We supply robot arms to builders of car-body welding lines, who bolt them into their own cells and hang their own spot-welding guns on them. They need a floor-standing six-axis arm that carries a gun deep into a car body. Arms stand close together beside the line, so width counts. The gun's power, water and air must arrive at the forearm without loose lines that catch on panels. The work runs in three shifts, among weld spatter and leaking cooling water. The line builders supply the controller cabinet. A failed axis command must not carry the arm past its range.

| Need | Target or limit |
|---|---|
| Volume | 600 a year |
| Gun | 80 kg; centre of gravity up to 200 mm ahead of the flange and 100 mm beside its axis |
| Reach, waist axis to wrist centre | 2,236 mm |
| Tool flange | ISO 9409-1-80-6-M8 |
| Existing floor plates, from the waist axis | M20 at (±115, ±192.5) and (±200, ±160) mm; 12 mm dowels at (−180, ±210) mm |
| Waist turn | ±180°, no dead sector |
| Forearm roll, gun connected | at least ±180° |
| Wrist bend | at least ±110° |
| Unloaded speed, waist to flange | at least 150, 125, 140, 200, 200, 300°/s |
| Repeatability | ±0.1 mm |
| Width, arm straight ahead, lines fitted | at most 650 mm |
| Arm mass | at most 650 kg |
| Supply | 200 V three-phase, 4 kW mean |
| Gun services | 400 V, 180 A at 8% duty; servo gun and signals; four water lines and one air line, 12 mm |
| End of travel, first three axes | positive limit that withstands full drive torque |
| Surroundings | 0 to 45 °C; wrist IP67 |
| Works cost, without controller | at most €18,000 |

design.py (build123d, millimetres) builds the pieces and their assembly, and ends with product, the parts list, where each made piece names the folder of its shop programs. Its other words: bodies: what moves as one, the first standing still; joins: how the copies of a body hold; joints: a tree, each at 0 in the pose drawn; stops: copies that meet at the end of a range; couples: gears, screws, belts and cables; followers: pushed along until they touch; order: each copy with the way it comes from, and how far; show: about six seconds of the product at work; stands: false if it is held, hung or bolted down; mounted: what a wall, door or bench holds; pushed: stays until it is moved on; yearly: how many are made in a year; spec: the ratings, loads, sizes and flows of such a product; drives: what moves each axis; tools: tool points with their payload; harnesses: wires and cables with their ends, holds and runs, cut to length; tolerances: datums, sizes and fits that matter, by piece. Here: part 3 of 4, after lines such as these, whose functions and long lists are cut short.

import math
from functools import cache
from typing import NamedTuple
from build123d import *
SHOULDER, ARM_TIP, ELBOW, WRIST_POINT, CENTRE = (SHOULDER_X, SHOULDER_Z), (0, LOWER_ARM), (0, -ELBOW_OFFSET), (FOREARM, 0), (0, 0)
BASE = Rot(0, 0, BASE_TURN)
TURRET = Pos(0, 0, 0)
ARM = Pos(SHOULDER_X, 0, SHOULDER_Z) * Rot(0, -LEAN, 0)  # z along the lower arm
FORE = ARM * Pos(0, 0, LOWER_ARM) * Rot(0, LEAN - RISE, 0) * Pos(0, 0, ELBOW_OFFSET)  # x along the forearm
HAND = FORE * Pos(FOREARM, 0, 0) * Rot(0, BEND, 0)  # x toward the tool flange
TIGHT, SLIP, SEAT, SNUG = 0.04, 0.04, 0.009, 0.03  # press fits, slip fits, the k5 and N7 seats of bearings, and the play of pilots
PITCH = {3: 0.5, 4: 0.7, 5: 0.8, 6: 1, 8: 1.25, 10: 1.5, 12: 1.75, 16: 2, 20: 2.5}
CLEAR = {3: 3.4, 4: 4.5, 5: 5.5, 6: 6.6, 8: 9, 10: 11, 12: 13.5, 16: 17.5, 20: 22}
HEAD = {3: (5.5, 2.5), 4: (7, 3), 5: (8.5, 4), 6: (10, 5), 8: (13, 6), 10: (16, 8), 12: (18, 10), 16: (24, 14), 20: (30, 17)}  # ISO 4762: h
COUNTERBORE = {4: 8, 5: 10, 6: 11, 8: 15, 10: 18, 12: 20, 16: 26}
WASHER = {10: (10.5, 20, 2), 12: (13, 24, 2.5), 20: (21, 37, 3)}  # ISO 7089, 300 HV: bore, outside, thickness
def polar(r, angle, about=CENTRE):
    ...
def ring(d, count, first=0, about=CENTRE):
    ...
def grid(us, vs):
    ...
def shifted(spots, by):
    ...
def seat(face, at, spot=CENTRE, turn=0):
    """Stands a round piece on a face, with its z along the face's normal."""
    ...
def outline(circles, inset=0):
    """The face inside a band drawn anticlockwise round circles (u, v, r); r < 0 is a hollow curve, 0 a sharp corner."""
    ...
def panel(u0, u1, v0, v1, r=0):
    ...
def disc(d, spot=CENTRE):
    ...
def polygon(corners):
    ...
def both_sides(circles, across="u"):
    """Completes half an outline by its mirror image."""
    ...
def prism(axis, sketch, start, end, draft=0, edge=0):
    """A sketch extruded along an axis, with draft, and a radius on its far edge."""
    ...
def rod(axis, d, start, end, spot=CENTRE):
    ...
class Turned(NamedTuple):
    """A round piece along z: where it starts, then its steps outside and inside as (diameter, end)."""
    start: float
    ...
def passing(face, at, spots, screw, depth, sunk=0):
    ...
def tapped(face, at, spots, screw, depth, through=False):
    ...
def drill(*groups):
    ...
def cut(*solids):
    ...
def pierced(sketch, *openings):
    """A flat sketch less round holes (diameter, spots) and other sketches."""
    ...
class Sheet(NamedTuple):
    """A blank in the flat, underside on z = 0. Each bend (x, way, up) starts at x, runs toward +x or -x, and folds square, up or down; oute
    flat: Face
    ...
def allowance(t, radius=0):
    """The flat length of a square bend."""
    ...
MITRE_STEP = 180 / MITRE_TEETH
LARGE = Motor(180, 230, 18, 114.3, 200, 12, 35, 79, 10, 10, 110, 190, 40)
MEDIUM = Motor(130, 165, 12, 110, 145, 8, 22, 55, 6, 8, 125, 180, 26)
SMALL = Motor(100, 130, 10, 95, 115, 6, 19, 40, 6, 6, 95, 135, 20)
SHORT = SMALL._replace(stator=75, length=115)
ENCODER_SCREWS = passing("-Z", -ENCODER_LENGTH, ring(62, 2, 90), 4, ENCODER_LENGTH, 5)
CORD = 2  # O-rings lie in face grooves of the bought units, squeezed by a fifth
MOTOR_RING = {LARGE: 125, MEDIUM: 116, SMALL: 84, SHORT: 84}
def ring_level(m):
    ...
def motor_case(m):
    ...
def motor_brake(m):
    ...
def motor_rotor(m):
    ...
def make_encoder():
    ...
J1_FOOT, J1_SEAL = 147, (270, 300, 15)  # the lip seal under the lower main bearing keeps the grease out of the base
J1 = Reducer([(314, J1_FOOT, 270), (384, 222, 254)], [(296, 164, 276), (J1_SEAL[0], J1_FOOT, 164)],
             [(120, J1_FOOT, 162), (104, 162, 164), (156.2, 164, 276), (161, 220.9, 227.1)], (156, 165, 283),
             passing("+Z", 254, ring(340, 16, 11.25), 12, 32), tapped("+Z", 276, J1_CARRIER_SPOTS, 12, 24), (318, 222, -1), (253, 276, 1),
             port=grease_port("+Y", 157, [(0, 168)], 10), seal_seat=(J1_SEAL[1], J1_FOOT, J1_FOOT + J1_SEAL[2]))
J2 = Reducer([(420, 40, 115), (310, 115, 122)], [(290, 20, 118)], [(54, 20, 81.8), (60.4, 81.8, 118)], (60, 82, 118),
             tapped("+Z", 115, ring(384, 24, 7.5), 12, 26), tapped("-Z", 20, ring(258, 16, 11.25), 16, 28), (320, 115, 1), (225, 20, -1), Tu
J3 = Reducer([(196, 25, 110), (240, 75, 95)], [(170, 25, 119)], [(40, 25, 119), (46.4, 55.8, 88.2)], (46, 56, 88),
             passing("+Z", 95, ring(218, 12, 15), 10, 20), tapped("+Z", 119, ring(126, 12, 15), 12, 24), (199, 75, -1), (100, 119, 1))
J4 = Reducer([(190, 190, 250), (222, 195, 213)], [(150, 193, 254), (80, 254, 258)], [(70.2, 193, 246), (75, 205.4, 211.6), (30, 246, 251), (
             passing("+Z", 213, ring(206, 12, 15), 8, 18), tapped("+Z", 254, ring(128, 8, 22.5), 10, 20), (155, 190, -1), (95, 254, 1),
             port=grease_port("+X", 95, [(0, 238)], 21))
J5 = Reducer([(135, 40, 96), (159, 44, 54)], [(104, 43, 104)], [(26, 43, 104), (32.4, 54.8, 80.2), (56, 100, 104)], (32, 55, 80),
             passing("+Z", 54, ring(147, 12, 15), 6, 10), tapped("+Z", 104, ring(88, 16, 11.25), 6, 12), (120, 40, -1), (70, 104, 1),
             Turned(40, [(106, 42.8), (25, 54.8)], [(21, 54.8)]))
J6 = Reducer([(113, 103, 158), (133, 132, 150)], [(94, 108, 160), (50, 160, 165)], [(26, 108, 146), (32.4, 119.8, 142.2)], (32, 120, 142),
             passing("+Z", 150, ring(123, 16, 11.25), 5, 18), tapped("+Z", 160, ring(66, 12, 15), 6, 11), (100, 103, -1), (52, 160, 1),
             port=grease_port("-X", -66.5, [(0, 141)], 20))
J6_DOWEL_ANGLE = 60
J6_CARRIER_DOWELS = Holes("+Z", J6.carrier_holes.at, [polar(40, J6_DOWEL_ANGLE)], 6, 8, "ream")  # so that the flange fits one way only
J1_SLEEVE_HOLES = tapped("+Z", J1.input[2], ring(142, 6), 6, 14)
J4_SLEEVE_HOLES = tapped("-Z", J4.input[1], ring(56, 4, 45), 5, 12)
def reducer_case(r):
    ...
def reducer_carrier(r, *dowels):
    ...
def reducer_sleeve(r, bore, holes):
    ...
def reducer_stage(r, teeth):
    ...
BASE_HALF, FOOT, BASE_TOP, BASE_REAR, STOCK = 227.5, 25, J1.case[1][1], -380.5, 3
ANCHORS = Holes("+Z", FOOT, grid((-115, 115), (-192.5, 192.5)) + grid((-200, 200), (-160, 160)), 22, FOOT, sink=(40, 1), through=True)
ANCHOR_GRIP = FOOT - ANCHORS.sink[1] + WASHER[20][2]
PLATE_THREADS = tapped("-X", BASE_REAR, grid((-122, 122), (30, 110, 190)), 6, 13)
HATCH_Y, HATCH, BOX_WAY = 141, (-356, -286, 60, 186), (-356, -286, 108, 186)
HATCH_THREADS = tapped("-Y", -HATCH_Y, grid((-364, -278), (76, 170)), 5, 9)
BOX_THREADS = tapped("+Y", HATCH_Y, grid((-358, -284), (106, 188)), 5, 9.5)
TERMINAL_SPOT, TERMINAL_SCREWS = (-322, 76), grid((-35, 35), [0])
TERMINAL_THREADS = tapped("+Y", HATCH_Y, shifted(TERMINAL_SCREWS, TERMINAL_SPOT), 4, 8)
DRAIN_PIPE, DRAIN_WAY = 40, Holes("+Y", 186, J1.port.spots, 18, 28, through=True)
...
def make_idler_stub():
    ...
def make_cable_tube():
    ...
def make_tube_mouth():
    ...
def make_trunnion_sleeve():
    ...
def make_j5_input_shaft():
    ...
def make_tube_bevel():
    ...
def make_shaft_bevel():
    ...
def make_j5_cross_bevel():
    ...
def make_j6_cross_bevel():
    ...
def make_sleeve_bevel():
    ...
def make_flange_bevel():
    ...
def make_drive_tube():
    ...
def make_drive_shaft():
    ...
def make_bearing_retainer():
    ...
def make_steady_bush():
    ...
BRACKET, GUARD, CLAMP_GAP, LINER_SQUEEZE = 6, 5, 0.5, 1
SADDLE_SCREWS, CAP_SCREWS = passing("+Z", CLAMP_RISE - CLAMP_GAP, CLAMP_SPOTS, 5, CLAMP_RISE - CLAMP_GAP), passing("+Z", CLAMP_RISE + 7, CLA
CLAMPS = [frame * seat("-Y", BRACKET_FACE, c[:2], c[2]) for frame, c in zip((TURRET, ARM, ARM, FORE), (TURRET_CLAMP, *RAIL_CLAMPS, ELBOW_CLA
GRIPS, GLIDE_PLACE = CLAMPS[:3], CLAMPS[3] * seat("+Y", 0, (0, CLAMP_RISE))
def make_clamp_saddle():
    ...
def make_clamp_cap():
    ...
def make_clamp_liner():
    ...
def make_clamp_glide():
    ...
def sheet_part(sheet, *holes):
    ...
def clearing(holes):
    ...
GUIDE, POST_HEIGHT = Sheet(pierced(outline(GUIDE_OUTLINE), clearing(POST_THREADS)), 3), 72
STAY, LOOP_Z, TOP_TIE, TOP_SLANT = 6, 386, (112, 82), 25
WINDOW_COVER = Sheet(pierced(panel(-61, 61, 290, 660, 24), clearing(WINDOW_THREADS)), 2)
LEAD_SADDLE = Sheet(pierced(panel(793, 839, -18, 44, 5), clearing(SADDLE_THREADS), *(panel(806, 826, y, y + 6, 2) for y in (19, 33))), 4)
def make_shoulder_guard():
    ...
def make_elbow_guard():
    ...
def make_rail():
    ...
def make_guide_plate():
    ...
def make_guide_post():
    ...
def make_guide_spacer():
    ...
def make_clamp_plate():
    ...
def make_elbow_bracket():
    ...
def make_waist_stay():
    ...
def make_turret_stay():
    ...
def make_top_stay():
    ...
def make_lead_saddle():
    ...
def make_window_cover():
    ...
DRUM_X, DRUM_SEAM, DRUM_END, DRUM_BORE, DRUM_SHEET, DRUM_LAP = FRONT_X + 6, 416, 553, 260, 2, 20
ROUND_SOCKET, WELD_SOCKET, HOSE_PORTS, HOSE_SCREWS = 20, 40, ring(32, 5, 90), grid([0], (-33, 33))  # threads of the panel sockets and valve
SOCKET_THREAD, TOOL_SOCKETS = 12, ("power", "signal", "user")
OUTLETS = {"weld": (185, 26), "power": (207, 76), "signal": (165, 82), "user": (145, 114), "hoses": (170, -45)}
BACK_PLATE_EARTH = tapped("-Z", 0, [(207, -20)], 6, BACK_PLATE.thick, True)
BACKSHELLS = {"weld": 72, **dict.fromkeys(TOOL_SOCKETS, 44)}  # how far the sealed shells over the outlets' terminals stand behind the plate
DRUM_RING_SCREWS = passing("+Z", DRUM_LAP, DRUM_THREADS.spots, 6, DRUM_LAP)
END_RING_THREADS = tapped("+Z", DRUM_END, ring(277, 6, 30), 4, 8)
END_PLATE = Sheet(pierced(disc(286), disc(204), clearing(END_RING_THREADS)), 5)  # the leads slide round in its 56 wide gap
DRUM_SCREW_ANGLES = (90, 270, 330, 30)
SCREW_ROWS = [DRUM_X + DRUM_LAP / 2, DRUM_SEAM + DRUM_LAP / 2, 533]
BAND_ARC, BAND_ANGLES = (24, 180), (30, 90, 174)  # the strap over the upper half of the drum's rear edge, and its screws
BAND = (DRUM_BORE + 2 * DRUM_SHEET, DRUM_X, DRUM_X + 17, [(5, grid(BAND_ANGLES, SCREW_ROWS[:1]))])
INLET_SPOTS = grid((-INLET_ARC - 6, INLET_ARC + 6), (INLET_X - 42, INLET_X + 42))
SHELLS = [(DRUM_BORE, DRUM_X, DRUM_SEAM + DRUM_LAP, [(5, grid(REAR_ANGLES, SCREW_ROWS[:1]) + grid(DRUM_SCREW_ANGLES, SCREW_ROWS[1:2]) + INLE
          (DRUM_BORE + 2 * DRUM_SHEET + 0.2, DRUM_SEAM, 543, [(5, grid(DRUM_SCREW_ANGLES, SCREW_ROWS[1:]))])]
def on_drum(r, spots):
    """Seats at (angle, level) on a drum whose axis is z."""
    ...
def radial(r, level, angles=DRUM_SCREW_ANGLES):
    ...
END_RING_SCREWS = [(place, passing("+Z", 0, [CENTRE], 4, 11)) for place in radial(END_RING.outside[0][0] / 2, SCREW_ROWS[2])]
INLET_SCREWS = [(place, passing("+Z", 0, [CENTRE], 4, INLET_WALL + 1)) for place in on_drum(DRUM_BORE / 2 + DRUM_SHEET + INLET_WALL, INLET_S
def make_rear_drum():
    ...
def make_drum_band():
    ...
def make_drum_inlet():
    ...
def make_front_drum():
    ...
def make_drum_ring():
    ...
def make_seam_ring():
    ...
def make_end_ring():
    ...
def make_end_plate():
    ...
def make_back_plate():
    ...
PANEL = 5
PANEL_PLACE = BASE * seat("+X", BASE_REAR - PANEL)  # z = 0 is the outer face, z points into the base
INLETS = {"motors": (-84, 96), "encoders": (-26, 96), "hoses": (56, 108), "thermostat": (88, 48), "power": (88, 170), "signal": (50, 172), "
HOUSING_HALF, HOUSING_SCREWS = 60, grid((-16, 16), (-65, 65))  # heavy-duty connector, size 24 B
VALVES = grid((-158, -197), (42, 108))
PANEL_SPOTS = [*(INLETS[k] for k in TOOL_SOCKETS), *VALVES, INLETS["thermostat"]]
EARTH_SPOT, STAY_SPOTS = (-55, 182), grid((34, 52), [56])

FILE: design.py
CONNECTOR_PLATE = Sheet(pierced(outline([(-207, 22, 8), (126, 22, 8), (126, 210, 8), (-140, 210, 8), (-158, 140, -10), (-207, 120, 8)]), clearing(PLATE_THREADS), (50, [INLETS["hoses"]]),
                                (5.5, STAY_SPOTS), *(Pos(*INLETS[k]) * panel(-17.5, 17.5, 4 - HOUSING_HALF, HOUSING_HALF - 4, 3) for k in ("motors", "encoders")),
                                (ROUND_SOCKET + 0.5, PANEL_SPOTS)), PANEL)
HOUSING_THREADS = tapped("+Z", PANEL, [*shifted(HOUSING_SCREWS, INLETS["motors"]), *shifted(HOUSING_SCREWS, INLETS["encoders"]), *shifted(HOSE_SCREWS, INLETS["hoses"])], 4, PANEL, True)
EARTH_THREAD = tapped("+Z", PANEL, [EARTH_SPOT], 5, PANEL, True)
CONNECTOR_PLATE_HOLES = [HOUSING_THREADS, EARTH_THREAD]
BASE_STAY = Sheet(outline([(-215, -12, 3), (-150, -21, -6), (10, -57, 3), (64, -57, 3), (64, -29, 3), (16, -20, -6), (-144, 12, 3), (-215, 12, 3)]), STAY, ((40, -1, 1),))
BASE_STAY_HOLES = tapped("+Z", STAY, [(z, -y) for y, z in STAY_SPOTS], 5, STAY, True)
# the hatch cover carries the encoders' battery and its board, so that four screws bring both out
HATCH_COVER = Sheet(pierced(panel(-372, -270, 44, 202, 22), clearing(HATCH_THREADS)), PANEL)
HATCH_PLACE = BASE * seat("-Y", -HATCH_Y)  # z = 0 is the inner face, z points outward
BOARD_SPOT, BOARD_SIZE, BOARD_THICK, BOARD_SCREWS, STANDOFF = (-321, 151), (56, 56), 1.6, grid((-23, 23), (-23, 23)), 10
BATTERY_SPOT, BATTERY_SCREWS, BATTERY_HEIGHT = (-321, 92), grid([0], (-21, 21)), 17
STANDOFF_THREADS, BATTERY_THREADS = (tapped("-Z", 0, shifted(*pair), 3, PANEL, True) for pair in ((BOARD_SCREWS, BOARD_SPOT), (BATTERY_SCREWS, BATTERY_SPOT)))
DOG = Sheet(pierced(outline(both_sides([(0, 0, 21), (50, -DOG_HALF - 60, -60), (DOG_LENGTH - 3, 3 - DOG_HALF, 3)], "v")), disc(DOG_SEAT.d + 0.4)), DOG_THICK)
DOG_PLAY = 1.5  # the dog swings freely even if its plate is as thick as EN 10029 class A allows
DOG_BUSH = Turned(-DOG_SEAT.depth, [(DOG_SEAT.d - SLIP, DOG_THICK + DOG_PLAY), (36, DOG_THICK + 5)], [(12.5, DOG_THICK + 5)])
BUFFER_HOLE = passing("+Y", DOG_BUFFER[1] / 2, [(0, BUFFER_SCREW)], 5, DOG_BUFFER[1])
DOG_BUFFERS = [BASE * Plane((*beside_dog(side, BUFFER_ARM, BUFFER_BACK), BASE_TOP + DOG_BUFFER[1] / 2), x_dir=(*polar(1, side * BUFFER_ANGLE), 0),
                            z_dir=(*polar(1, side * (BUFFER_ANGLE - 90)), 0)).location for side in (-1, 1)]
PEG_LENGTH, PEG_GRIP = 49, 62

PEG = Turned(-PEG_SEAT.depth, [(PEG_SEAT.d - SLIP, PEG_LENGTH)], [(13, PEG_GRIP - PEG_SEAT.depth), (COUNTERBORE[12], PEG_LENGTH)])
# The stop pins of J2 and J3 are sunk in the castings and bear the drives' peaks; a crash bends them at 110 and 60 kN, and they are renewed
# The elbow's pin is thicker in its seat than outside, so that it bends before the alloy gives.
BUFFER_LENGTH = 29
SHOULDER_BUFFER, ELBOW_BUFFER = (J2_PIN_SEATS.d, 44, BUFFER_LENGTH), (22, 34, BUFFER_LENGTH)  # bore, outside, length
SHOULDER_PIN = Turned(-J2_PIN_SEATS.depth, [(J2_PIN_SEATS.d + TIGHT, BUFFER_LENGTH), (J2_PIN_SEATS.d + 4, BUFFER_LENGTH + 4)])
ELBOW_PIN = Turned(-J3_PIN_SEATS.depth, [(J3_PIN_SEATS.d + TIGHT, 0), (ELBOW_BUFFER[0], BUFFER_LENGTH), (ELBOW_BUFFER[0] + 2, BUFFER_LENGTH + 4)])
# junction box: a channel on the base and a channel over it
BOX_REAR, BOX_FRONT, BOX_LOW, BOX_HIGH, BOX_DEEP, BOX_SHEET = -432, -272, 30, 244, 68, 2
GLAND_SPOT, WELD_SPOT, PILLARS = (36, 188), (36, 79), [(-300, 225), (-400, 44)]  # spots on the rear wall: out from the base, height
BOX_EARTH, TERMINAL_SIZE = (-402, 146), (30, 22, 48)  # the block: half length, half width, height
BOX_WALL = BOX_DEEP - 2 * BOX_SHEET + allowance(BOX_SHEET)
BOX_BENDS = (BOX_REAR + 2 * BOX_SHEET, BOX_FRONT - 2 * BOX_SHEET)
BOX_PLACE = BASE * seat("-Y", HATCH_Y + BOX_SHEET)
JUNCTION_BOX = Sheet(pierced(panel(BOX_BENDS[0] - BOX_WALL, BOX_BENDS[1] + BOX_WALL, BOX_LOW, BOX_HIGH, 2.5), clearing(BOX_THREADS), clearing(TERMINAL_THREADS), panel(*BOX_WAY, 25),
                             (CLEAR[4], PILLARS), (CLEAR[6], [BOX_EARTH]), *((d, [(BOX_BENDS[0] - BOX_WALL + BOX_DEEP - out, z)]) for d, (out, z) in ((25.5, GLAND_SPOT), (WELD_SOCKET + 0.5, WELD_SPOT)))),
                     BOX_SHEET, ((BOX_BENDS[0], -1, -1), (BOX_BENDS[1], 1, -1)))
LID_BENDS = (BOX_LOW + BOX_SHEET - 0.3, BOX_HIGH - BOX_SHEET + 0.3)
JUNCTION_LID = Sheet(pierced(panel(LID_BENDS[0] - BOX_WALL, LID_BENDS[1] + BOX_WALL, BOX_REAR, BOX_FRONT, 2), (4.5, [(z, x) for x, z in PILLARS])),
                     BOX_SHEET, ((LID_BENDS[0], -1, -1), (LID_BENDS[1], 1, -1)))


def make_connector_plate():
    return sheet_part(CONNECTOR_PLATE, *CONNECTOR_PLATE_HOLES)


def make_base_stay():
    return sheet_part(BASE_STAY, BASE_STAY_HOLES)


def make_hatch_cover():
    return sheet_part(HATCH_COVER, STANDOFF_THREADS, BATTERY_THREADS)


def make_stop_dog():
    return sheet_part(DOG)


def make_dog_bush():
    return turned(DOG_BUSH)


def make_stop_peg():
    return turned(PEG)


def make_dog_buffer():
    width, height, wall, corner = DOG_BUFFER
    with BuildPart() as part:
        with BuildSketch():
            RectangleRounded(width, height, corner)
            RectangleRounded(width - 2 * wall, height - 2 * wall, corner - wall, mode=Mode.SUBTRACT)
        extrude(amount=BUFFER_REACH + width / 2)
        split(bisect_by=Plane(Pos(0, 0, BUFFER_REACH) * Rot(0, -BUFFER_MITRE, 0)), keep=Keep.BOTTOM)
        drill(BUFFER_HOLE)
    return part.part


def make_shoulder_stop_pin():
    return turned(SHOULDER_PIN)


def make_elbow_stop_pin():
    return turned(ELBOW_PIN)


def make_shoulder_buffer():
    return make_ring(*SHOULDER_BUFFER)


def make_elbow_buffer():
    return make_ring(*ELBOW_BUFFER)


def make_junction_box():
    return sheet_part(JUNCTION_BOX)


def make_junction_lid():
    return sheet_part(JUNCTION_LID)


def make_battery_board():
    with BuildPart() as part:
        with BuildSketch():
            Rectangle(*BOARD_SIZE)
            with Locations(*BOARD_SCREWS):
                Circle(1.6, mode=Mode.SUBTRACT)
        extrude(amount=BOARD_THICK)
    return part.part


# ---------------------------------------------------------------- bought parts
BUTTON = {4: (7.6, 2.2, 2.5), 5: (9.5, 2.75, 3), 6: (10.5, 3.3, 4), 8: (14, 4.4, 5)}  # ISO 7380: head, height, key
BEARING_SIZES = {"3202": (15, 35, 15.9), "6000": (10, 26, 8), "6200": (10, 30, 9), "6805": (25, 37, 7), "6810": (50, 65, 7), "6900": (10, 22, 6), "6902": (15, 28, 7), "7205": (25, 52, 15), "71807": (35, 47, 7)}
BEARING_NAMES = {"3202": ("double-row angular-contact ball bearing 3202 15x35x15.9", 66), "6810": ("ball bearing 6810 50x65x7", 52),
                 "7205": ("angular-contact ball bearing 7205 25x52x15", 130), "71807": ("angular-contact ball bearing 71807 35x47x7", 28)}


def hexagon(across):
    return polygon(ring(across / math.cos(math.pi / 6), 6))


@cache
def make_screw(standard, d, length):
    head, height, key = BUTTON[d] if standard == "ISO7380" else (HEAD[d][0], d, HEAD[d][1])
    crown = [(head / 2, 0.15 * height), (0.42 * head, 0.55 * height), (0.32 * head, height)] if standard == "ISO7380" else [(head / 2, 0.9 * d), (0.45 * head, d)]
    with BuildPart() as part:
        revolve(Plane.XZ * polygon([(0, -length), (d / 2 - 0.5, -length), (d / 2, 0.5 - length), (d / 2, 0), (head / 2, 0), *crown, (0, height)]), Axis.Z)
        cut(prism("Z", hexagon(key), 0.45 * height, height))
    return part.part


@cache
def make_ring(bore, outside, width):
    with BuildPart() as part:
        extrude(pierced(disc(outside), disc(bore)), width)
    return part.part


@cache
def bearing_ring(size, outer):
    bore, outside, width = BEARING_SIZES[size]
    race = bore + 0.32 * (outside - bore)
    with BuildPart() as part:
        add(make_ring(race + 0.1, outside, width) if outer else make_ring(bore, race, width))
        chamfer(part.edges().filter_by(GeomType.CIRCLE).group_by(SortBy.RADIUS)[-1 if outer else 0], 0.3)
        band = (race - 1.5, 0.4 * width, 0.6 * width) if outer else (race - 1.6, 0.4 * width - 0.02, 0.6 * width + 0.02)
        add(prism("Z", pierced(disc(race + 1), disc(band[0])), *band[1:]), mode=Mode.ADD if outer else Mode.SUBTRACT)
    return part.part


def make_dowel(d, length):
    with BuildPart() as part:
        extrude(disc(d), length)
        chamfer(part.edges().filter_by(GeomType.CIRCLE), d / 10)
    return part.part


def make_diamond_pin(d, length):
    """A dowel whose outer half is relieved to two lands across x, so that it bears an error in its distance from a round dowel or spigot."""
    head = (disc(d - SNUG) & polygon([(0.45 * d, 0), (0, 0.6 * d), (-0.45 * d, 0), (0, -0.6 * d)])).face()
    with BuildPart() as part:
        add(make_dowel(d + TIGHT / 2, length))
        cut(prism("Z", pierced(disc(2 * d), head), length / 2, length))
    return part.part


def make_lip_seal(bore, outside, width):
    r, rim = bore / 2, outside / 2
    with BuildPart() as part:
        revolve(Plane.XZ * polygon([(r + 1, 0), (rim, 0), (rim, width), (rim - 1.5, width), (rim - 1.5, 1.5), (r + 2.5, 1.5), (r + 1.5, width - 1), (r, width - 2)]), Axis.Z)
    return part.part


@cache
def make_o_ring(bore):
    with BuildPart() as part:
        Torus((bore + CORD) / 2, CORD / 2)
    return part.part


def stack(*layers, bore=0):
    """A fitting along z from layers (size, from, to); a negative size is a hexagon's."""
    with BuildPart() as part:
        for size, start, end in layers:
            add(prism("Z", disc(size) if size > 0 else hexagon(-size), start, end))
        if bore:
            cut(rod("Z", *bore))
    return part.part


def make_bearing_nut(thread, outside, face, width):
    """To DIN 981: it bears on z = 0, where it is bevelled at 30 degrees down to the face's diameter."""
    bevel = (outside - face) / 2 * math.tan(math.radians(30))
    with BuildPart() as part:
        revolve(Plane.XZ * polygon([(thread.d / 2, 0), (face / 2, 0), (outside / 2, bevel), (outside / 2, width), (thread.d / 2, width)]), Axis.Z)
        cut([prism("Z", panel(outside / 2 - 2, outside, -2.5, 2.5), 0, width).rotate(Axis.Z, angle) for angle in range(0, 360, 90)])
    return part.part


def make_circlip():
    with BuildPart() as part:
        extrude(pierced(disc(13.4), disc(CLIP_GROOVE[0]), panel(0, 8, -1, 1)), 1)
    return part.part


def make_backshell(thread, outside, length):
    """Screws on a panel socket in place of its nut, and ends in a gland, whose rubber insert is drawn shut"""
    with BuildPart() as part:
        add(stack((4 - outside, 0, 6), (outside, 6, length - 16), (4 - outside, length - 16, length - 8), (outside - 8, length - 8, length), bore=(thread, 0, length - 20)))
    return part.part


def make_drain_pipe():
    with BuildPart() as part:
        add(stack((10, -7, 0), (14, 0, DRAIN_PIPE - 8), (-17, DRAIN_PIPE - 8, DRAIN_PIPE), bore=(6, -7, DRAIN_PIPE)))
        cut(rod("Z", 10, DRAIN_PIPE - 10, DRAIN_PIPE))
    return part.part


def make_bulkhead_housing():
    with BuildPart() as part:
        extrude(pierced(panel(-21.5, 21.5, -HOUSING_HALF - 10, HOUSING_HALF + 10, 4), (4.5, HOUSING_SCREWS)), 4)
        add(prism("Z", panel(-21.5, 21.5, -HOUSING_HALF, HOUSING_HALF, 5), 4, 28))
        add(prism("Z", panel(-17, 17, 5 - HOUSING_HALF, HOUSING_HALF - 5, 3), -12, 0))
    return part.part


def make_hood():
    with BuildPart() as part:
        add(prism("X", outline([(-HOUSING_HALF, 28, 0), (HOUSING_HALF, 28, 0), (HOUSING_HALF - 26, 72, 26), (26 - HOUSING_HALF, 72, 26)]), -21.5, 21.5))
        fillet([e for e in part.edges() if abs(e.center().X) > 21 and e.center().Z > 29], 4)
        add([prism("X", panel(-52, 52, 14, 44, 6), side * 21.5, side * 24) for side in (1, -1)])  # locking lever
        add(prism("Z", hexagon(55).rotate(Axis.Z, 30), 97, 114))  # gland M50
        add(prism("Z", disc(52), 114, 138, 6, 3))
    return part.part


def make_hose_bulkhead():
    with BuildPart() as part:
        extrude(pierced(outline([(0, -33, 6), (0, 0, 29), (0, 33, 6), (0, 0, 29)]), (4.5, HOSE_SCREWS)), 4)
        add(rod("Z", 49, -20, 24))
        cut([rod("Z", 9, -20, 24, spot) for spot in HOSE_PORTS])
    return part.part


def make_water_valve():
    with BuildPart() as part:
        add(stack((ROUND_SOCKET, -SOCKET_THREAD, 0), (-24, 0, 8), (25, 8, 32), (-24, 32, 44)))
        add(rod("Y", 9, 0, 22, (0, 20)))
        add(prism("Y", panel(-6, 6, 4, 40, 4), 20, 25))
        cut(rod("Z", 10, -4, 44), rod("Z", 6, -SOCKET_THREAD, 0))
    return part.part


def make_battery_pack():
    with BuildPart() as part:
        extrude(pierced(panel(-6, 6, -25, 25, 3), (3.4, BATTERY_SCREWS)), 2)
        add(prism("Z", panel(-27, 27, -16, 16, 3), 0, BATTERY_HEIGHT, edge=2))
    return part.part


def make_terminal_block():
    length, width, height = TERMINAL_SIZE
    with BuildPart() as part:
        extrude(pierced(panel(-length - 10, length + 10, -8, 8, 2), (4.5, TERMINAL_SCREWS)), 4)
        add(prism("Z", panel(-length, length, -width, width, 2), 0, height))
    return part.part


def male(d, start, end, pitch=0):
    return {"male": True, "d": d, "pitch": pitch or PITCH[d], "from": [0, 0, start], "to": [0, 0, end]}


def female(d, start, end, pitch=0):
    return {**male(d, start, end, pitch), "male": False}


# ---------------------------------------------------------------- places
J2_AXIS, J3_AXIS, J4_AXIS = seat("-Y", 0, SHOULDER), FORE * seat("-Y", 0, ELBOW), FORE * seat("+X", 0)
J2_ON_ARM, J3_ON_ARM = ARM * seat("-Y", 0), ARM * seat("-Y", 0, ARM_TIP)
J5_AXIS, J5_ON_HAND, J6_AXIS = FORE * seat("-Y", 0, WRIST_POINT), HAND * seat("-Y", 0), HAND * seat("+X", 0)
ON_ARM = ARM * seat("-Y", ARM_FACE)
MOTORS = {"J1": (LARGE, seat("-Z", PEDESTAL_TOP, J1_MOTOR), 0), "J2": (LARGE, seat("-Y", CHEEK_FAR, SHOULDER, 270), 0),  # type, place, the encoder's turn
          "J3": (MEDIUM, FORE * seat("-Y", ELBOW_FAR, ELBOW, 180), 0), "J4": (SMALL, FORE * seat("+X", PLATE_X, WRIST_MOTORS["J4"]), 0),
          "J5": (SMALL, FORE * seat("+X", PLATE_X, WRIST_MOTORS["J5"], 90), 0), "J6": (SHORT, FORE * seat("+X", PLATE_X, WRIST_MOTORS["J6"]), 45)}
MOTOR = {name: place for name, (_, place, _) in MOTORS.items()}
ENCODER = {name: place * Pos(0, 0, -m.length) * Rot(0, 0, turn) for name, (m, place, turn) in MOTORS.items()}


def meshed(place, teeth, mate, mate_teeth):
    """Turns a spur gear so that its teeth stand in its mate's gaps."""
    bearing = lambda a, b: math.degrees(math.atan2(*tuple((a.inverse() * b).position)[1::-1]))
    same = round(place.z_axis.direction.dot(mate.z_axis.direction))
    return place * Rot(0, 0, bearing(place, mate) + (180 + same * bearing(mate, place) * mate_teeth.count) / teeth.count)


def cheek(spot, level=0, turn=0):
    return FORE * seat("+Y", level, spot, turn)


TRAIN_HALF_STEP = 180 / TRAIN_TEETH.count
SHAFTS = J4_AXIS * Rot(0, 0, MITRE_STEP)
ROTOR = {**MOTOR, "J1": meshed(MOTOR["J1"], J1_PINION_TEETH, TURRET, J1_WHEEL_TEETH), "J4": meshed(MOTOR["J4"], J4_PINION_TEETH, J4_AXIS, J4_WHEEL_TEETH),
         "J5": meshed(MOTOR["J5"], J5_PINION_TEETH, J4_AXIS, J5_WHEEL_TEETH), "J6": meshed(MOTOR["J6"], J6_PINION_TEETH, J4_AXIS, J6_WHEEL_TEETH)}
J5_INPUT_AXIS = J5_AXIS * Rot(0, 0, -TRAIN_HALF_STEP)


def up(place, z):
    return place * Pos(0, 0, z)


TRAIN_KEYS = [up(axis, key_level(shaft)) for axis, shaft in ((cheek(J6_CROSS), J6_CROSS_BEVEL), (cheek(J5_CROSS), J5_CROSS_BEVEL), (J5_INPUT_AXIS, J5_INPUT))]


def outside_panel(spot):
    return PANEL_PLACE * seat("-Z", 0, spot)


def outlet(name):
    return FORE * seat("+X", DRUM_X, OUTLETS[name])


def behind(name):
    return FORE * seat("-X", FRONT_X, OUTLETS[name])


def box_wall(spot, depth=0):
    return BASE * seat("-X", BOX_REAR + depth, (HATCH_Y + spot[0], spot[1]))


LOCK_NUTS = [J4_AXIS * place * seat("-Z", 0) for place in radial(SHELLS[1][0] / 2 - 0.04, SCREW_ROWS[2])] + [BOX_PLACE * Pos(*spot, BOX_SHEET) for spot in PILLARS]
LOCK_NUTS += [J4_AXIS * place * seat("-Z", 0) for place in on_drum(DRUM_BORE / 2 - 0.04, INLET_SPOTS)]
PANEL_NUTS = [up(outside_panel(spot), -PANEL) for spot in PANEL_SPOTS]


def ring_place(place, bore, level, way):
    return bore, up(place, level - way * 0.4 * CORD)


# name: size, place, then body and seat of the inner ring and of the outer; an outer ring without a seat slides in its bore
BEARINGS = {
    "Tube rear": ("6805", up(J4_AXIS, J4_WHEEL.start), "J5 tube", "Drive tube-1", "J4 input", None),
    "Tube bevel rear": ("71807", up(J4_AXIS, TUBE_REAR_BEARING), "J5 tube", "Tube bevel-1", "forearm", "Tube bearing block-1"),
    "Tube bevel front": ("71807", up(J4_AXIS, TUBE_LUG[1] - 7), "J5 tube", "Tube bevel-1", "forearm", "Tube bearing block-1"),
    "Shaft rear": ("6900", up(J4_AXIS, J6_WHEEL.start), "J6 shaft", "J6 wheel-1", "elbow", None),
    "Between wheels": ("6902", up(J4_AXIS, J5_WHEEL.start), "J6 shaft", "Drive shaft-1", "J5 tube", None),
    "Shaft front": ("6000", up(J4_AXIS, NOSE_LUG[1] - 8), "J6 shaft", "Shaft bevel-1", "forearm", "Nose bearing block-1"),
    **{f"{j} pinion": ("6902", up(MOTOR[j], PINION_JOURNAL), f"{j} rotor", f"{j} pinion-1", "elbow", None) for j in ("J4", "J5")},
    "J5 input nose": ("6000", up(J5_AXIS, J5_INPUT.outside[-2][1]), "J5 input", "J5 input shaft-1", "forearm", None),
    "J5 cross": ("3202", cheek(J5_CROSS, CROSS_SHOULDER), "J5 cross", "J5 cross bevel-1", "forearm", "Gear case-1"),
    "J6 cross": ("3202", cheek(J6_CROSS, CROSS_SHOULDER), "J6 cross", "J6 cross bevel-1", "forearm", "Gear case-1"),
    "J5 cross end": ("6000", cheek(J5_CROSS, LID_BEARING), "J5 cross", "J5 cross bevel-1", "forearm", "Gear cover-1"),
    "J5 input": ("6000", cheek(WRIST_POINT, LID_BEARING), "J5 input", "J5 input shaft-1", "forearm", "Gear cover-1"),
    "J6 idler": ("6200", cheek(IDLER, TRAIN_Y[0]), "forearm", "Idler pin-1", "J6 idler", "Idler gear-1"),
    "J5 first idler": ("6200", cheek(J6_CROSS, TRAIN_Y[1]), "forearm", "Idler stub-1", "J5 first idler", "Idler gear-2"),
    "J5 second idler": ("6200", cheek(IDLER, TRAIN_Y[1]), "forearm", "Idler pin-1", "J5 second idler", "Idler gear-3"),
    "Trunnion": ("6810", cheek(WRIST_POINT, SIDE_Y + 7.5), "wrist", "Trunnion sleeve-1", "forearm", "Gear case-1"),
    "Sleeve inner": ("6805", cheek(WRIST_POINT, 33), "J6 sleeve", "Sleeve bevel-1", "wrist", "Wrist body-1"),
    "Sleeve outer": ("6805", cheek(WRIST_POINT, TRUNNION[1] - 7), "J6 sleeve", "Sleeve bevel-1", "wrist", "Wrist body-1"),
    "Flange bevel rear": ("7205", up(J6_AXIS, RETAINER.start), "J6 input", "Flange bevel-1", "wrist", "Bearing retainer-1"),
    "Flange bevel front": ("7205", up(J6_AXIS, RETAINER.inside[1][1]), "J6 input", "Flange bevel-1", "wrist", "Bearing retainer-1"),
}
# name: size, place, body, housing. Each lip points along z, toward its grease.
SEALS = {
    "Cable tube seal": ((100, 120, 12), Pos(0, 0, 150), "turret", "J1 reducer carrier-1"),
    "J1 lower seal": (J1_SEAL, up(BASE, J1_FOOT), "base", "J1 reducer case-1"),
    "Drive tube seal": ((25, 40, 7), J4_AXIS * seat("-Z", J4.carrier[1][2]), "forearm", "J4 reducer carrier-1"),
    "Chamber seal": (CHAMBER_SEAL, up(J4_AXIS, SEAL_X), "forearm", "Seal cup-1"),
    "Wrist ring seal": ((135, 150, 9), up(J5_AXIS, -RING_BORES[1].at), "forearm", "Forearm-1"),
    "Trunnion seal": ((50, 65, 7), cheek(WRIST_POINT, SIDE_Y), "forearm", "Gear case-1"),
}
# name: reducer, then place and body of its case and of its carrier
REDUCERS = {"J1": (J1, BASE, "base", TURRET, "turret"), "J2": (J2, J2_ON_ARM, "lower arm", J2_AXIS, "turret"), "J3": (J3, J3_AXIS, "elbow", J3_ON_ARM, "lower arm"),
            "J4": (J4, J4_AXIS, "elbow", J4_AXIS, "forearm"), "J5": (J5, J5_ON_HAND, "wrist", J5_AXIS, "forearm"), "J6": (J6, J6_AXIS, "wrist", J6_AXIS, "flange")}
MOTOR_BODY = {"J1": "turret", "J2": "turret", "J3": "elbow", "J4": "elbow", "J5": "elbow", "J6": "elbow"}
O_RINGS = {**{f"{j} case O-ring": (*ring_place(r[1], *r[0].case_ring), r[2]) for j, r in REDUCERS.items()},
           **{f"{j} carrier O-ring": (*ring_place(r[3], *r[0].carrier_ring), r[4]) for j, r in REDUCERS.items()},
           **{f"{j} motor O-ring": (*ring_place(place, MOTOR_RING[m], ring_level(m), 1), MOTOR_BODY[j]) for j, (m, place, _) in MOTORS.items()}}
# Each reducer has a plug on either side of its discs, so that fresh grease drives the old out through them
PORTS = {"base": J1.port.seats(BASE, DRAIN_PIPE), "turret": [s for p in (*J1_PORTS, J2_INLET) for s in p.seats()], "lower arm": J2_PORTS.seats(ARM) + J3_OUTLET.seats(ARM),
         "elbow": [s for p in (J3_INLET, *J4_PORTS) for s in p.seats(FORE)] + J4.port.seats(J4_AXIS),
         "forearm": [s for p in (*FOREARM_PORTS, LID_PORT) for s in p.seats(FORE)] + COVER_PORT.seats(J5_AXIS), "wrist": WRIST_PORT.seats(HAND) + J6.port.seats(J6_AXIS)}
PLUGS = [(body, place) for body, places in PORTS.items() for place in places]
DOWELS, BLOCK_DOWELS = MOTOR_PLATE_DOWELS.seats(FORE, -9), LUG_DOWELS.seats(FORE, -LUG_DOWELS.depth)
DIAMOND_PINS = [DOWELS[1], J6_CARRIER_DOWELS.seats(J6_AXIS, -8)[0] * Rot(0, 0, J6_DOWEL_ANGLE), RING_DOWEL.seats(FORE, -8)[0] * Rot(0, 0, COVER_DOWEL_ANGLE),
                *LID_DOWEL.seats(FORE, -9)]
CAP, DOME = "ISO4762", "ISO7380"
PINION_ENDS = {"J1": J1_PINION_TEETH.start, "J2": J2_PINION_TEETH.end, "J3": J3_PINION_TEETH.end, "J4": J4_PINION.inside[1][1], "J5": J5_PINION.inside[1][1], "J6": J6_PINION.inside[1][1]}
PINION_SCREWS = {"J1": 40, "J2": 70, "J3": 60, "J4": 60, "J5": 60, "J6": 16}
MOTOR_SCREWS = {LARGE: 35, MEDIUM: 25, SMALL: 20, SHORT: 20}
# name: body, standard, thread, length, places. Structural screws are class 12.9, and every screw without a lock nut goes in with thread locker.
SCREWS = {
    "Anchor screw": ("base", CAP, 20, ANCHOR_GRIP, ANCHORS.seats(BASE, WASHER[20][2])),  # its length in the floor plate depends on the site and is left off
    "J1 case screw": ("base", CAP, 12, 50, J1.case_holes.seats(BASE)),
    "J1 wheel screw": ("J1 input", CAP, 6, 40, J1_WHEEL_SCREWS.seats()),
    "Turret screw": ("turret", CAP, 12, 70, TURRET_SCREWS.seats()),
    "J2 carrier screw": ("turret", CAP, 16, 55, J2_CARRIER_SCREWS.seats()),
    "J2 case screw": ("lower arm", CAP, 12, 40, J2_CASE_SCREWS.seats(ARM, WASHER[12][2])),
    "J3 carrier screw": ("lower arm", CAP, 12, 40, J3_CARRIER_SCREWS.seats(ARM, WASHER[12][2])),
    "J3 case screw": ("elbow", CAP, 10, 40, J3.case_holes.seats(J3_AXIS)),
    "J4 case screw": ("elbow", CAP, 8, 35, J4.case_holes.seats(J4_AXIS)),
    "J4 wheel screw": ("J4 input", CAP, 5, 35, J4_WHEEL_SCREWS.seats(J4_AXIS)),
    "Forearm screw": ("forearm", CAP, 10, 35, J4.carrier_holes.seats(J4_AXIS, ROOT_FLANGE - ROOT_X + WASHER[10][2])),
    "Motor plate screw": ("elbow", CAP, 8, 20, MOTOR_PLATE_SCREWS.seats(FORE)),
    "J5 case screw": ("wrist", CAP, 6, 20, J5.case_holes.seats(J5_ON_HAND)),
    "Cover rim screw": ("forearm", CAP, 6, 20, COVER_SCREWS[0].seats(J5_AXIS)),
    "Cover hub screw": ("forearm", CAP, 6, 20, COVER_SCREWS[1].seats(J5_AXIS)),
    "J6 case screw": ("wrist", CAP, 5, 30, J6.case_holes.seats(J6_AXIS)),
    "Flange screw": ("flange", CAP, 6, 16, FLANGE_SCREWS.seats(J6_AXIS)),
    "Retainer screw": ("wrist", CAP, 4, 12, RETAINER_SCREWS.seats(J6_AXIS)),

    "Gear case screw": ("forearm", CAP, 6, 65, LID_SCREWS[0].seats(FORE)),
    "Gear cover screw": ("forearm", CAP, 5, 16, LID_SCREWS[1].seats(FORE)),
    "Stub screw": ("forearm", DOME, 5, 12, STUB_SCREW.seats(FORE)),
    "Block screw": ("forearm", CAP, 5, 20, LUG_SCREWS.seats(FORE)),
    "Cross retainer screw": ("forearm", CAP, 4, 14, CROSS_RETAINER_THREADS.seats(FORE, CROSS_RETAINER_SCREWS.depth)),
    "Keeper screw": ("forearm", DOME, 4, 10, KEEPER_THREADS.seats(FORE, KEEPER_WASHER[2])),
    **{f"{j} motor screw": (MOTOR_BODY[j], CAP, m.screw, MOTOR_SCREWS[m], [place * seat("-Z", -m.flange, s) for s in m.spots()]) for j, (m, place, _) in MOTORS.items()},
    **{f"{j} pinion screw": (f"{j} rotor", CAP, m.end_screw, PINION_SCREWS[j], [up(ROTOR[j], PINION_ENDS[j])]) for j, (m, _, _) in MOTORS.items()},
    "Turret encoder screw": ("turret", CAP, 4, 45, [s for j in ("J1", "J2") for s in ENCODER_SCREWS.seats(ENCODER[j])]),
    "Elbow encoder screw": ("elbow", CAP, 4, 45, [s for j in ("J3", "J4", "J5", "J6") for s in ENCODER_SCREWS.seats(ENCODER[j])]),
    "Dog screw": ("base", CAP, 12, 45, DOG_THREAD.seats(BASE, DOG_BUSH.outside[-1][1])),
    "Buffer screw": ("base", DOME, 5, 30, BUFFER_THREADS.seats(BASE, DOG_BUFFER[1])),
    "Peg screw": ("turret", CAP, 12, 80, PEG_THREAD.seats(lift=PEG_GRIP)),
    "Saddle screw": ("forearm", CAP, 6, 14, SADDLE_THREADS.seats(FORE, LEAD_SADDLE.thick)),
    "Inlet screw": ("elbow", DOME, 4, 12, [J4_AXIS * place for place, _ in INLET_SCREWS]),
    "Arm earth screw": ("elbow", CAP, 6, 12, BACK_PLATE_EARTH.seats(up(J4_AXIS, FRONT_X), 1.5) + ELBOW_EARTH.seats(FORE, 1.5)),
    "Guard screw": ("lower arm", DOME, 5, 12, GUARD_THREADS.seats(ARM, GUARD)),
    "Rail screw": ("lower arm", DOME, 6, 14, RAIL_THREADS.seats(ARM, BRACKET)),
    "Guide screw": ("lower arm", DOME, 8, 90, POST_THREADS.seats(ARM, GUARD + POST_HEIGHT + GUIDE.thick)),
    "Window screw": ("lower arm", DOME, 5, 8, WINDOW_THREADS.seats(ARM, WINDOW_COVER.thick)),
    "Turret clamp screw": ("turret", CAP, 5, 50, CAP_SCREWS.seats(CLAMPS[0])),
    "Rail clamp screw": ("lower arm", CAP, 5, 50, CAP_SCREWS.seats(CLAMPS[1]) + CAP_SCREWS.seats(CLAMPS[2])),
    "Elbow clamp screw": ("elbow", CAP, 5, 50, CAP_SCREWS.seats(CLAMPS[3])),
    "Pad screw": ("turret", CAP, 8, 16, CLAMP_PAD_THREADS.seats(lift=BRACKET) + FAR_PAD_THREADS.seats(lift=STAY)),
    "Waist stay screw": ("turret", CAP, 6, 16, STAY_THREADS.seats(lift=STAY)),
    "Strap screw": ("elbow", DOME, 6, 14, STRAP_THREADS.seats(FORE, BRACKET)),
    "Top stay screw": ("elbow", DOME, 8, 20, TOP_THREADS.seats(FORE, STAY)),
    "Drum ring screw": ("elbow", CAP, 6, 35, DRUM_RING_SCREWS.seats(up(J4_AXIS, DRUM_X))),
    "Drum screw": ("elbow", DOME, 4, 12, [J4_AXIS * s for s in (*radial(BAND[0] / 2 + DRUM_SHEET, SCREW_ROWS[0], BAND_ANGLES), *radial(BAND[0] / 2, SCREW_ROWS[0], DRUM_SCREW_ANGLES[1:3]),
                                                               *radial(SHELLS[1][0] / 2 + DRUM_SHEET, SCREW_ROWS[1]))]),
    "End ring screw": ("elbow", DOME, 4, 20, [J4_AXIS * place for place, _ in END_RING_SCREWS]),
    "End plate screw": ("elbow", DOME, 4, 12, END_RING_THREADS.seats(J4_AXIS, END_PLATE.thick)),
    "Connector plate screw": ("base", CAP, 6, 16, PLATE_THREADS.seats(BASE, PANEL)),
    "Housing screw": ("base", CAP, 4, 10, [up(outside_panel(s), 4) for s in HOUSING_THREADS.spots]),
    "Outlet screw": ("elbow", CAP, 4, 10, [outlet("hoses") * Pos(*s, 4) for s in HOSE_SCREWS]),
    "Base stay screw": ("base", CAP, 5, 10, [outside_panel(s) for s in STAY_SPOTS]),
    "Board screw": ("base", CAP, 3, 6, STANDOFF_THREADS.seats(HATCH_PLACE, STANDOFF + BOARD_THICK)),
    "Battery screw": ("base", CAP, 3, 6, BATTERY_THREADS.seats(HATCH_PLACE, 2)),
    "Earth screw": ("base", CAP, 5, 6, EARTH_THREAD.seats(PANEL_PLACE, 1)),
    "Box earth screw": ("base", CAP, 6, 12, [BOX_PLACE * seat("-Z", -1, BOX_EARTH)]),
    "Hatch screw": ("base", DOME, 5, 12, HATCH_THREADS.seats(BASE, HATCH_COVER.thick)),
    "Box screw": ("base", CAP, 5, 10, BOX_THREADS.seats(BASE, BOX_SHEET)),
    "Terminal screw": ("base", CAP, 4, 12, TERMINAL_THREADS.seats(BASE, BOX_SHEET + 4)),
    "Lid screw": ("base", DOME, 4, 10, [BOX_PLACE * seat("-Z", -BOX_DEEP, s) for s in PILLARS]),
}


def screws(name):
    return [place * make_screw(*SCREWS[name][1:4]) for place in SCREWS[name][4]]


def rings(size, outer):
    return [b[1] * bearing_ring(size, outer) for b in BEARINGS.values() if b[0] == size]


def o_ring(name):
    return O_RINGS[name][1] * make_o_ring(O_RINGS[name][0])


def seal(name):
    return SEALS[name][1] * make_lip_seal(*SEALS[name][0])


if __name__ == "__main__":
    cases, brakes, rotors = ({m: make(m) for m in (LARGE, MEDIUM, SMALL, SHORT)} for make in (motor_case, motor_brake, motor_rotor))
    encoder, train_gear, idler_gear, idler_spacer = make_encoder(), make_train_gear(), make_idler_gear(), make_idler_spacer()
    saddle, cap, liner, post, valve = make_clamp_saddle(), make_clamp_cap(), make_clamp_liner(), make_guide_post(), make_water_valve()
    housing, hood, hose_bulkhead = make_bulkhead_housing(), make_hood(), make_hose_bulkhead()
    plug, dowel = stack((10, -8, 0), (14, 0, 3), bore=(5, -2, 3)), make_dowel(6, 16)
    lock_nut, panel_nut = stack((-7, 0, 3.2), (6.6, 3.2, 5), bore=(4, 0, 5)), stack((-24, -4, 0), bore=(ROUND_SOCKET, -4, 0))
    round_socket = stack((18, -18, 0), (ROUND_SOCKET, -SOCKET_THREAD, 0), (-25, 0, 5), (23, 5, 24))
    weld_socket = stack((37, -22, 0), (WELD_SOCKET, -SOCKET_THREAD, 0), (-46, 0, 8), (50, 8, 30), (42, 30, 34))
    assembly = Compound(children=[
        BASE * make_base(),  # Base-1
        TURRET * make_turret(),  # Turret-1
        ARM * make_lower_arm(),  # Lower arm-1
        FORE * make_elbow_housing(),  # Elbow housing-1
        FORE * make_motor_plate(),  # Motor plate-1
        FORE * make_forearm(),  # Forearm-1
        FORE * make_gear_case(),  # Gear case-1
        FORE * make_gear_cover(),  # Gear cover-1
        FORE * make_tube_bearing_block(),  # Tube bearing block-1
        FORE * make_nose_bearing_block(),  # Nose bearing block-1
        HAND * make_wrist_body(),  # Wrist body-1
        J5_AXIS * make_wrist_cover(),  # Wrist cover-1
        J6_AXIS * make_tool_flange(),  # Tool flange-1
        J6_AXIS * make_bearing_retainer(),  # Bearing retainer-1
        HAND * seat("+Y", 0) * make_trunnion_sleeve(),  # Trunnion sleeve-1
        TURRET * make_cable_tube(),  # Cable tube-1
        *[place * make_tube_mouth() for place in (seat("+Z", CABLE_TUBE.outside[-1][1]), seat("-Z", CABLE_TUBE.start))],  # Tube mouth
        *[MOTOR[j] * cases[LARGE] for j in ("J1", "J2")],  # Large motor stator
        *[MOTOR[j] * brakes[LARGE] for j in ("J1", "J2")],  # Large motor brake
        *[ROTOR[j] * rotors[LARGE] for j in ("J1", "J2")],  # Large motor rotor
        MOTOR["J3"] * cases[MEDIUM],  # Elbow motor stator-1
        MOTOR["J3"] * brakes[MEDIUM],  # Elbow motor brake-1
        ROTOR["J3"] * rotors[MEDIUM],  # Elbow motor rotor-1
        *[MOTOR[j] * cases[SMALL] for j in ("J4", "J5")],  # Wrist motor stator
        *[MOTOR[j] * brakes[SMALL] for j in ("J4", "J5")],  # Wrist motor brake
        *[ROTOR[j] * rotors[SMALL] for j in ("J4", "J5")],  # Wrist motor rotor
        MOTOR["J6"] * cases[SHORT],  # Flange motor stator-1
        MOTOR["J6"] * brakes[SHORT],  # Flange motor brake-1
        ROTOR["J6"] * rotors[SHORT],  # Flange motor rotor-1
        *[place * encoder for place in ENCODER.values()],  # Encoder
        BASE * reducer_case(J1),  # J1 reducer case-1
        TURRET * reducer_carrier(J1),  # J1 reducer carrier-1
        TURRET * reducer_sleeve(J1, TUBE_D + 16, J1_SLEEVE_HOLES),  # J1 reducer input-1
        J2_ON_ARM * reducer_case(J2),  # J2 reducer case-1
        J2_AXIS * reducer_carrier(J2),  # J2 reducer carrier-1
        J2_AXIS * Rot(0, 0, 270) * reducer_stage(J2, J2_PINION_TEETH),  # J2 reducer input-1
        J3_AXIS * reducer_case(J3),  # J3 reducer case-1
        J3_ON_ARM * reducer_carrier(J3),  # J3 reducer carrier-1
        J3_AXIS * reducer_stage(J3, J3_PINION_TEETH),  # J3 reducer input-1
        J4_AXIS * reducer_case(J4),  # J4 reducer case-1
        J4_AXIS * reducer_carrier(J4),  # J4 reducer carrier-1
        J4_AXIS * reducer_sleeve(J4, 32, J4_SLEEVE_HOLES),  # J4 reducer input-1
        J5_ON_HAND * reducer_case(J5),  # J5 reducer case-1
        J5_AXIS * reducer_carrier(J5),  # J5 reducer carrier-1
        J5_INPUT_AXIS * reducer_stage(J5, J5_INPUT_TEETH),  # J5 reducer input-1
        J6_AXIS * reducer_case(J6),  # J6 reducer case-1
        J6_AXIS * reducer_carrier(J6, J6_CARRIER_DOWELS),  # J6 reducer carrier-1
        J6_AXIS * reducer_stage(J6, J6_INPUT_TEETH),  # J6 reducer input-1
        ROTOR["J1"] * make_j1_pinion(),  # J1 pinion-1
        ROTOR["J2"] * make_j2_pinion(),  # J2 pinion-1
        ROTOR["J3"] * make_j3_pinion(),  # J3 pinion-1
        ROTOR["J4"] * make_j4_pinion(),  # J4 pinion-1
        ROTOR["J5"] * make_j5_pinion(),  # J5 pinion-1
        ROTOR["J6"] * make_j6_pinion(),  # J6 pinion-1
        TURRET * make_j1_wheel(),  # J1 wheel-1
        J4_AXIS * make_j4_wheel(),  # J4 wheel-1
        J4_AXIS * make_j5_wheel(),  # J5 wheel-1
        J4_AXIS * make_j6_wheel(),  # J6 wheel-1
        J4_AXIS * make_drive_tube(),  # Drive tube-1
        J4_AXIS * make_drive_shaft(),  # Drive shaft-1
        J4_AXIS * make_steady_bush(),  # Steady bush-1
        SHAFTS * seat("-Z", J5_CROSS[0]) * make_tube_bevel(),  # Tube bevel-1
        SHAFTS * seat("-Z", J6_CROSS[0]) * make_shaft_bevel(),  # Shaft bevel-1
        cheek(J5_CROSS) * make_j5_cross_bevel(),  # J5 cross bevel-1
        cheek(J6_CROSS) * make_j6_cross_bevel(),  # J6 cross bevel-1
        cheek(WRIST_POINT) * make_sleeve_bevel(),  # Sleeve bevel-1
        J6_AXIS * make_flange_bevel(),  # Flange bevel-1
        J5_INPUT_AXIS * make_j5_input_shaft(),  # J5 input shaft-1
        *[place * train_gear for place in (FORE * seat("-Y", J6_CROSS_END, J6_CROSS), cheek(J5_CROSS, TRAIN_Y[1]), cheek(WRIST_POINT, TRAIN_Y[1], TRAIN_HALF_STEP))],  # Train gear
        *[place * make_train_key() for place in TRAIN_KEYS],  # Train key
        *[cheek(*place) * idler_gear for place in ((IDLER, TRAIN_Y[0], TRAIN_HALF_STEP), (J6_CROSS, TRAIN_Y[1], TRAIN_HALF_STEP), (IDLER, TRAIN_Y[1]))],  # Idler gear
        *[up(BEARINGS[name][1], 9) * idler_spacer for name in ("J6 idler", "J5 first idler", "J5 second idler")],  # Idler spacer
        cheek(WRIST_POINT, TRAIN_Y[0]) * make_sleeve_gear(),  # Sleeve gear-1
        cheek(IDLER) * make_idler_pin(),  # Idler pin-1
        cheek(J6_CROSS) * make_idler_stub(),  # Idler stub-1
        *rings("6000", False),  # Bearing 6000 inner
        *rings("6000", True),  # Bearing 6000 outer
        *rings("3202", False),  # Bearing 3202 inner
        *rings("3202", True),  # Bearing 3202 outer
        *rings("6200", False),  # Bearing 6200 inner
        *rings("6200", True),  # Bearing 6200 outer
        *rings("6805", False),  # Bearing 6805 inner
        *rings("6805", True),  # Bearing 6805 outer
        *rings("71807", False),  # Bearing 71807 inner
        *rings("71807", True),  # Bearing 71807 outer
        *rings("6810", False),  # Bearing 6810 inner
        *rings("6810", True),  # Bearing 6810 outer
        *rings("6900", False),  # Bearing 6900 inner
        *rings("6900", True),  # Bearing 6900 outer
        *rings("6902", False),  # Bearing 6902 inner
        *rings("6902", True),  # Bearing 6902 outer
        *rings("7205", False),  # Bearing 7205 inner
        *rings("7205", True),  # Bearing 7205 outer
        up(J4_AXIS, J5_CROSS[0] - TUBE_BEVEL_SOCKET[0]) * make_ring(20 + SLIP, 26, 10),  # Needle bearing-1
        J4_AXIS * make_nut_spacer(),  # Nut spacer-1
        J5_AXIS * make_input_spacer(),  # Input spacer-1
        *[cheek(spot) * make_cross_retainer() for spot in CROSS_SEATS[0].spots],  # Cross retainer
        J4_AXIS * seat("-Z", NUT_SPACER.start) * make_bearing_nut(TUBE_NUT, 52, 44, 8),  # Tube bevel nut-1
        up(J6_AXIS, RETAINER.inside[1][1] + 15) * make_bearing_nut(FLANGE_NUT, 38, 32, 7),  # Flange bevel nut-1
        up(J4_AXIS, NOSE_LUG[1]) * make_circlip(),  # Circlip-1
        up(J4_AXIS, J6_WHEEL.start - WAVE_SPRING[2]) * make_ring(*WAVE_SPRING),  # Wave spring-1
        up(J4_AXIS, CHAMBER_END) * stack((CAP_SEAT.d, 0, 7), bore=(32, 0, 5)),  # Nose cap-1
        J4_AXIS * make_seal_cup(),  # Seal cup-1
        seal("Chamber seal"),  # Chamber seal-1
        seal("Cable tube seal"),  # Cable tube seal-1
        seal("J1 lower seal"),  # J1 lower seal-1
        seal("Drive tube seal"),  # Drive tube seal-1
        seal("Wrist ring seal"),  # Wrist ring seal-1
        seal("Trunnion seal"),  # Trunnion seal-1
        o_ring("J1 case O-ring"),  # J1 case O-ring-1
        o_ring("J2 case O-ring"),  # J2 case O-ring-1
        o_ring("J3 case O-ring"),  # J3 case O-ring-1
        o_ring("J4 case O-ring"),  # J4 case O-ring-1
        o_ring("J5 case O-ring"),  # J5 case O-ring-1
        o_ring("J6 case O-ring"),  # J6 case O-ring-1
        o_ring("J1 carrier O-ring"),  # J1 carrier O-ring-1
        o_ring("J2 carrier O-ring"),  # J2 carrier O-ring-1
        o_ring("J3 carrier O-ring"),  # J3 carrier O-ring-1
        o_ring("J4 carrier O-ring"),  # J4 carrier O-ring-1
        o_ring("J5 carrier O-ring"),  # J5 carrier O-ring-1
        o_ring("J6 carrier O-ring"),  # J6 carrier O-ring-1
        o_ring("J1 motor O-ring"),  # J1 motor O-ring-1
        o_ring("J2 motor O-ring"),  # J2 motor O-ring-1
        o_ring("J3 motor O-ring"),  # J3 motor O-ring-1
        o_ring("J4 motor O-ring"),  # J4 motor O-ring-1
        o_ring("J5 motor O-ring"),  # J5 motor O-ring-1
        o_ring("J6 motor O-ring"),  # J6 motor O-ring-1
        *[place * plug for _, place in PLUGS],  # Grease plug
        J1.port.seats(BASE)[0] * make_drain_pipe(),  # Drain pipe-1
        DOWELS[0] * dowel,  # Dowel-1
        *[place * make_diamond_pin(6, 16) for place in DIAMOND_PINS],  # Diamond pin
        *[place * make_dowel(4, 12) for place in BLOCK_DOWELS[::2]],  # Block dowel
        *[place * Rot(0, 0, 90) * make_diamond_pin(4, 12) for place in BLOCK_DOWELS[1::2]],  # Block diamond pin
        *[place * turned(Turned(0, [(10, 14)], [(CLEAR[6], 14)])) for place in CASE_DOWELS.seats(FORE, -CASE_DOWELS.depth)],  # Dowel sleeve
        *[place * make_shoulder_stop_pin() for place in J2_PIN_SEATS.seats()],  # Shoulder stop pin
        *[place * make_shoulder_buffer() for place in J2_PIN_SEATS.seats()],  # Shoulder buffer
        *[place * make_elbow_stop_pin() for place in J3_PIN_SEATS.seats(FORE)],  # Elbow stop pin
        *[place * make_elbow_buffer() for place in J3_PIN_SEATS.seats(FORE)],  # Elbow buffer
        *[place * make_dog_buffer() for place in DOG_BUFFERS],  # Dog buffer
        BASE * Pos(*DOG_PIVOT, BASE_TOP + 0.1) * make_stop_dog(),  # Stop dog-1
        BASE * Pos(*DOG_PIVOT, BASE_TOP) * make_dog_bush(),  # Dog bush-1
        PEG_SEAT.seats()[0] * make_stop_peg(),  # Stop peg-1
        ON_ARM * make_shoulder_guard(),  # Shoulder guard-1
        ON_ARM * make_elbow_guard(),  # Elbow guard-1
        ON_ARM * make_rail(),  # Rail-1
        *[ON_ARM * Pos(*spot, GUARD) * post for spot in POSTS],  # Guide post
        ON_ARM * Pos(*SLIM_POST, GUARD) * make_guide_spacer(),  # Guide spacer-1
        up(ON_ARM, GUARD + POST_HEIGHT) * make_guide_plate(),  # Guide plate-1
        ARM * seat("-Y", ARM_BELLY + WINDOW_COVER.thick) * make_window_cover(),  # Window cover-1
        seat("-Y", CLAMP_PAD_Y) * make_clamp_plate(),  # Clamp plate-1
        FORE * seat("-Y", ARM_FACE) * make_elbow_bracket(),  # Elbow bracket-1
        *[place * saddle for place in CLAMPS],  # Clamp saddle
        *[place * liner for place in GRIPS],  # Clamp liner
        GLIDE_PLACE * make_clamp_glide(),  # Clamp glide-1
        *[place * cap for place in CLAMPS],  # Clamp cap
        seat("-Y", BUFFER_Y) * make_waist_stay(),  # Waist stay-1
        seat("-Y", FAR_PAD_Y + STAY) * make_turret_stay(),  # Turret stay-1
        up(FORE, BOX_TOP) * make_top_stay(),  # Top stay-1
        up(FORE, SADDLE_THREADS.at) * make_lead_saddle(),  # Lead saddle-1

        up(PANEL_PLACE, PANEL) * Rot(0, 0, 90) * make_base_stay(),  # Base stay-1
        up(J4_AXIS, FRONT_X) * make_back_plate(),  # Back plate-1
        up(J4_AXIS, DRUM_X) * make_drum_ring(),  # Drum ring-1
        up(J4_AXIS, DRUM_SEAM) * make_seam_ring(),  # Seam ring-1
        J4_AXIS * make_rear_drum(),  # Rear drum-1
        J4_AXIS * make_drum_inlet(),  # Drum inlet-1
        J4_AXIS * make_front_drum(),  # Front drum-1
        J4_AXIS * make_drum_band(),  # Drum band-1
        J4_AXIS * make_end_ring(),  # End ring-1
        *[place * lock_nut for place in LOCK_NUTS],  # Lock nut
        up(J4_AXIS, DRUM_END) * make_end_plate(),  # End plate-1
        PANEL_PLACE * make_connector_plate(),  # Connector plate-1
        HATCH_PLACE * make_hatch_cover(),  # Hatch cover-1
        BOX_PLACE * make_junction_box(),  # Junction box-1
        BASE * seat("+Y", HATCH_Y + BOX_DEEP, turn=-90) * make_junction_lid(),  # Junction lid-1
        *[BOX_PLACE * seat("-Z", 0, spot) * stack((4, -8, 0), (-7, 0, BOX_DEEP - BOX_SHEET), bore=(4, 56, 66)) for spot in PILLARS],  # Lid pillar
        BOX_PLACE * seat("-Z", 0, TERMINAL_SPOT) * make_terminal_block(),  # Terminal block-1
        box_wall(GLAND_SPOT) * stack((25, -9, 0), (-30, 0, 6), (26, 6, 10), (-30, 10, 24), (24, 24, 28), bore=(15, -9, 28)),  # Cable gland-1
        box_wall(GLAND_SPOT, BOX_SHEET) * stack((-30, -4, 0), bore=(25, -4, 0)),  # Gland nut-1
        *[place * weld_socket for place in (box_wall(WELD_SPOT), outlet("weld"))],  # Welding socket
        box_wall(WELD_SPOT, BOX_SHEET) * stack((-46, -5, 0), bore=(WELD_SOCKET, -5, 0)),  # Socket nut-1
        behind("weld") * make_backshell(WELD_SOCKET, 52, BACKSHELLS["weld"]),  # Welding backshell-1
        *[behind(k) * make_backshell(ROUND_SOCKET, 28, BACKSHELLS[k]) for k in TOOL_SOCKETS],  # Tool backshell
        *[place * panel_nut for place in PANEL_NUTS],  # Panel nut
        BOX_PLACE * Pos(*BOX_EARTH, BOX_SHEET) * stack((-10, 0, 5.2), (9.4, 5.2, 7), bore=(6, 0, 7)),  # Earth nut-1
        *[outside_panel(INLETS[k]) * housing for k in ("motors", "encoders")],  # Base socket
        *[outside_panel(INLETS[k]) * hood for k in ("motors", "encoders")],  # Base plug
        *[place * hose_bulkhead for place in (outside_panel(INLETS["hoses"]), outlet("hoses"))],  # Hose bulkhead
        *[outside_panel(INLETS[k]) * round_socket for k in TOOL_SOCKETS],  # Tool socket
        *[outlet(k) * round_socket for k in TOOL_SOCKETS],  # Tool socket
        outside_panel(INLETS["thermostat"]) * round_socket,  # Tool socket-7
        *[outside_panel(spot) * valve for spot in VALVES],  # Water valve
        *[place * stack((3, -5, 0), (-5.5, 0, STANDOFF), bore=(3, 4, STANDOFF)) for place in STANDOFF_THREADS.seats(HATCH_PLACE)],  # Board pillar
        HATCH_PLACE * seat("-Z", -STANDOFF, BOARD_SPOT, 180) * make_battery_board(),  # Battery board-1
        HATCH_PLACE * seat("-Z", 0, BATTERY_SPOT) * make_battery_pack(),  # Battery pack-1
        *[place * make_ring(*WASHER[20]) for place in ANCHORS.seats(BASE)],  # Anchor washer
        *[place * make_ring(*WASHER[12]) for place in J2_CASE_SCREWS.seats(ARM)],  # Shoulder washer
        *[place * make_ring(*WASHER[12]) for place in J3_CARRIER_SCREWS.seats(ARM)],  # Carrier washer
        *[place * make_ring(*WASHER[10]) for place in J4.carrier_holes.seats(J4_AXIS, ROOT_FLANGE - ROOT_X)],  # Forearm washer
        *[place * make_ring(*KEEPER_WASHER) for place in KEEPER_THREADS.seats(FORE)],  # Keeper washer
        *screws("Anchor screw"),  # Anchor screw
        *screws("J1 case screw"),  # J1 case screw
        *screws("J1 wheel screw"),  # J1 wheel screw
        *screws("Turret screw"),  # Turret screw
        *screws("J2 carrier screw"),  # J2 carrier screw
        *screws("J2 case screw"),  # J2 case screw
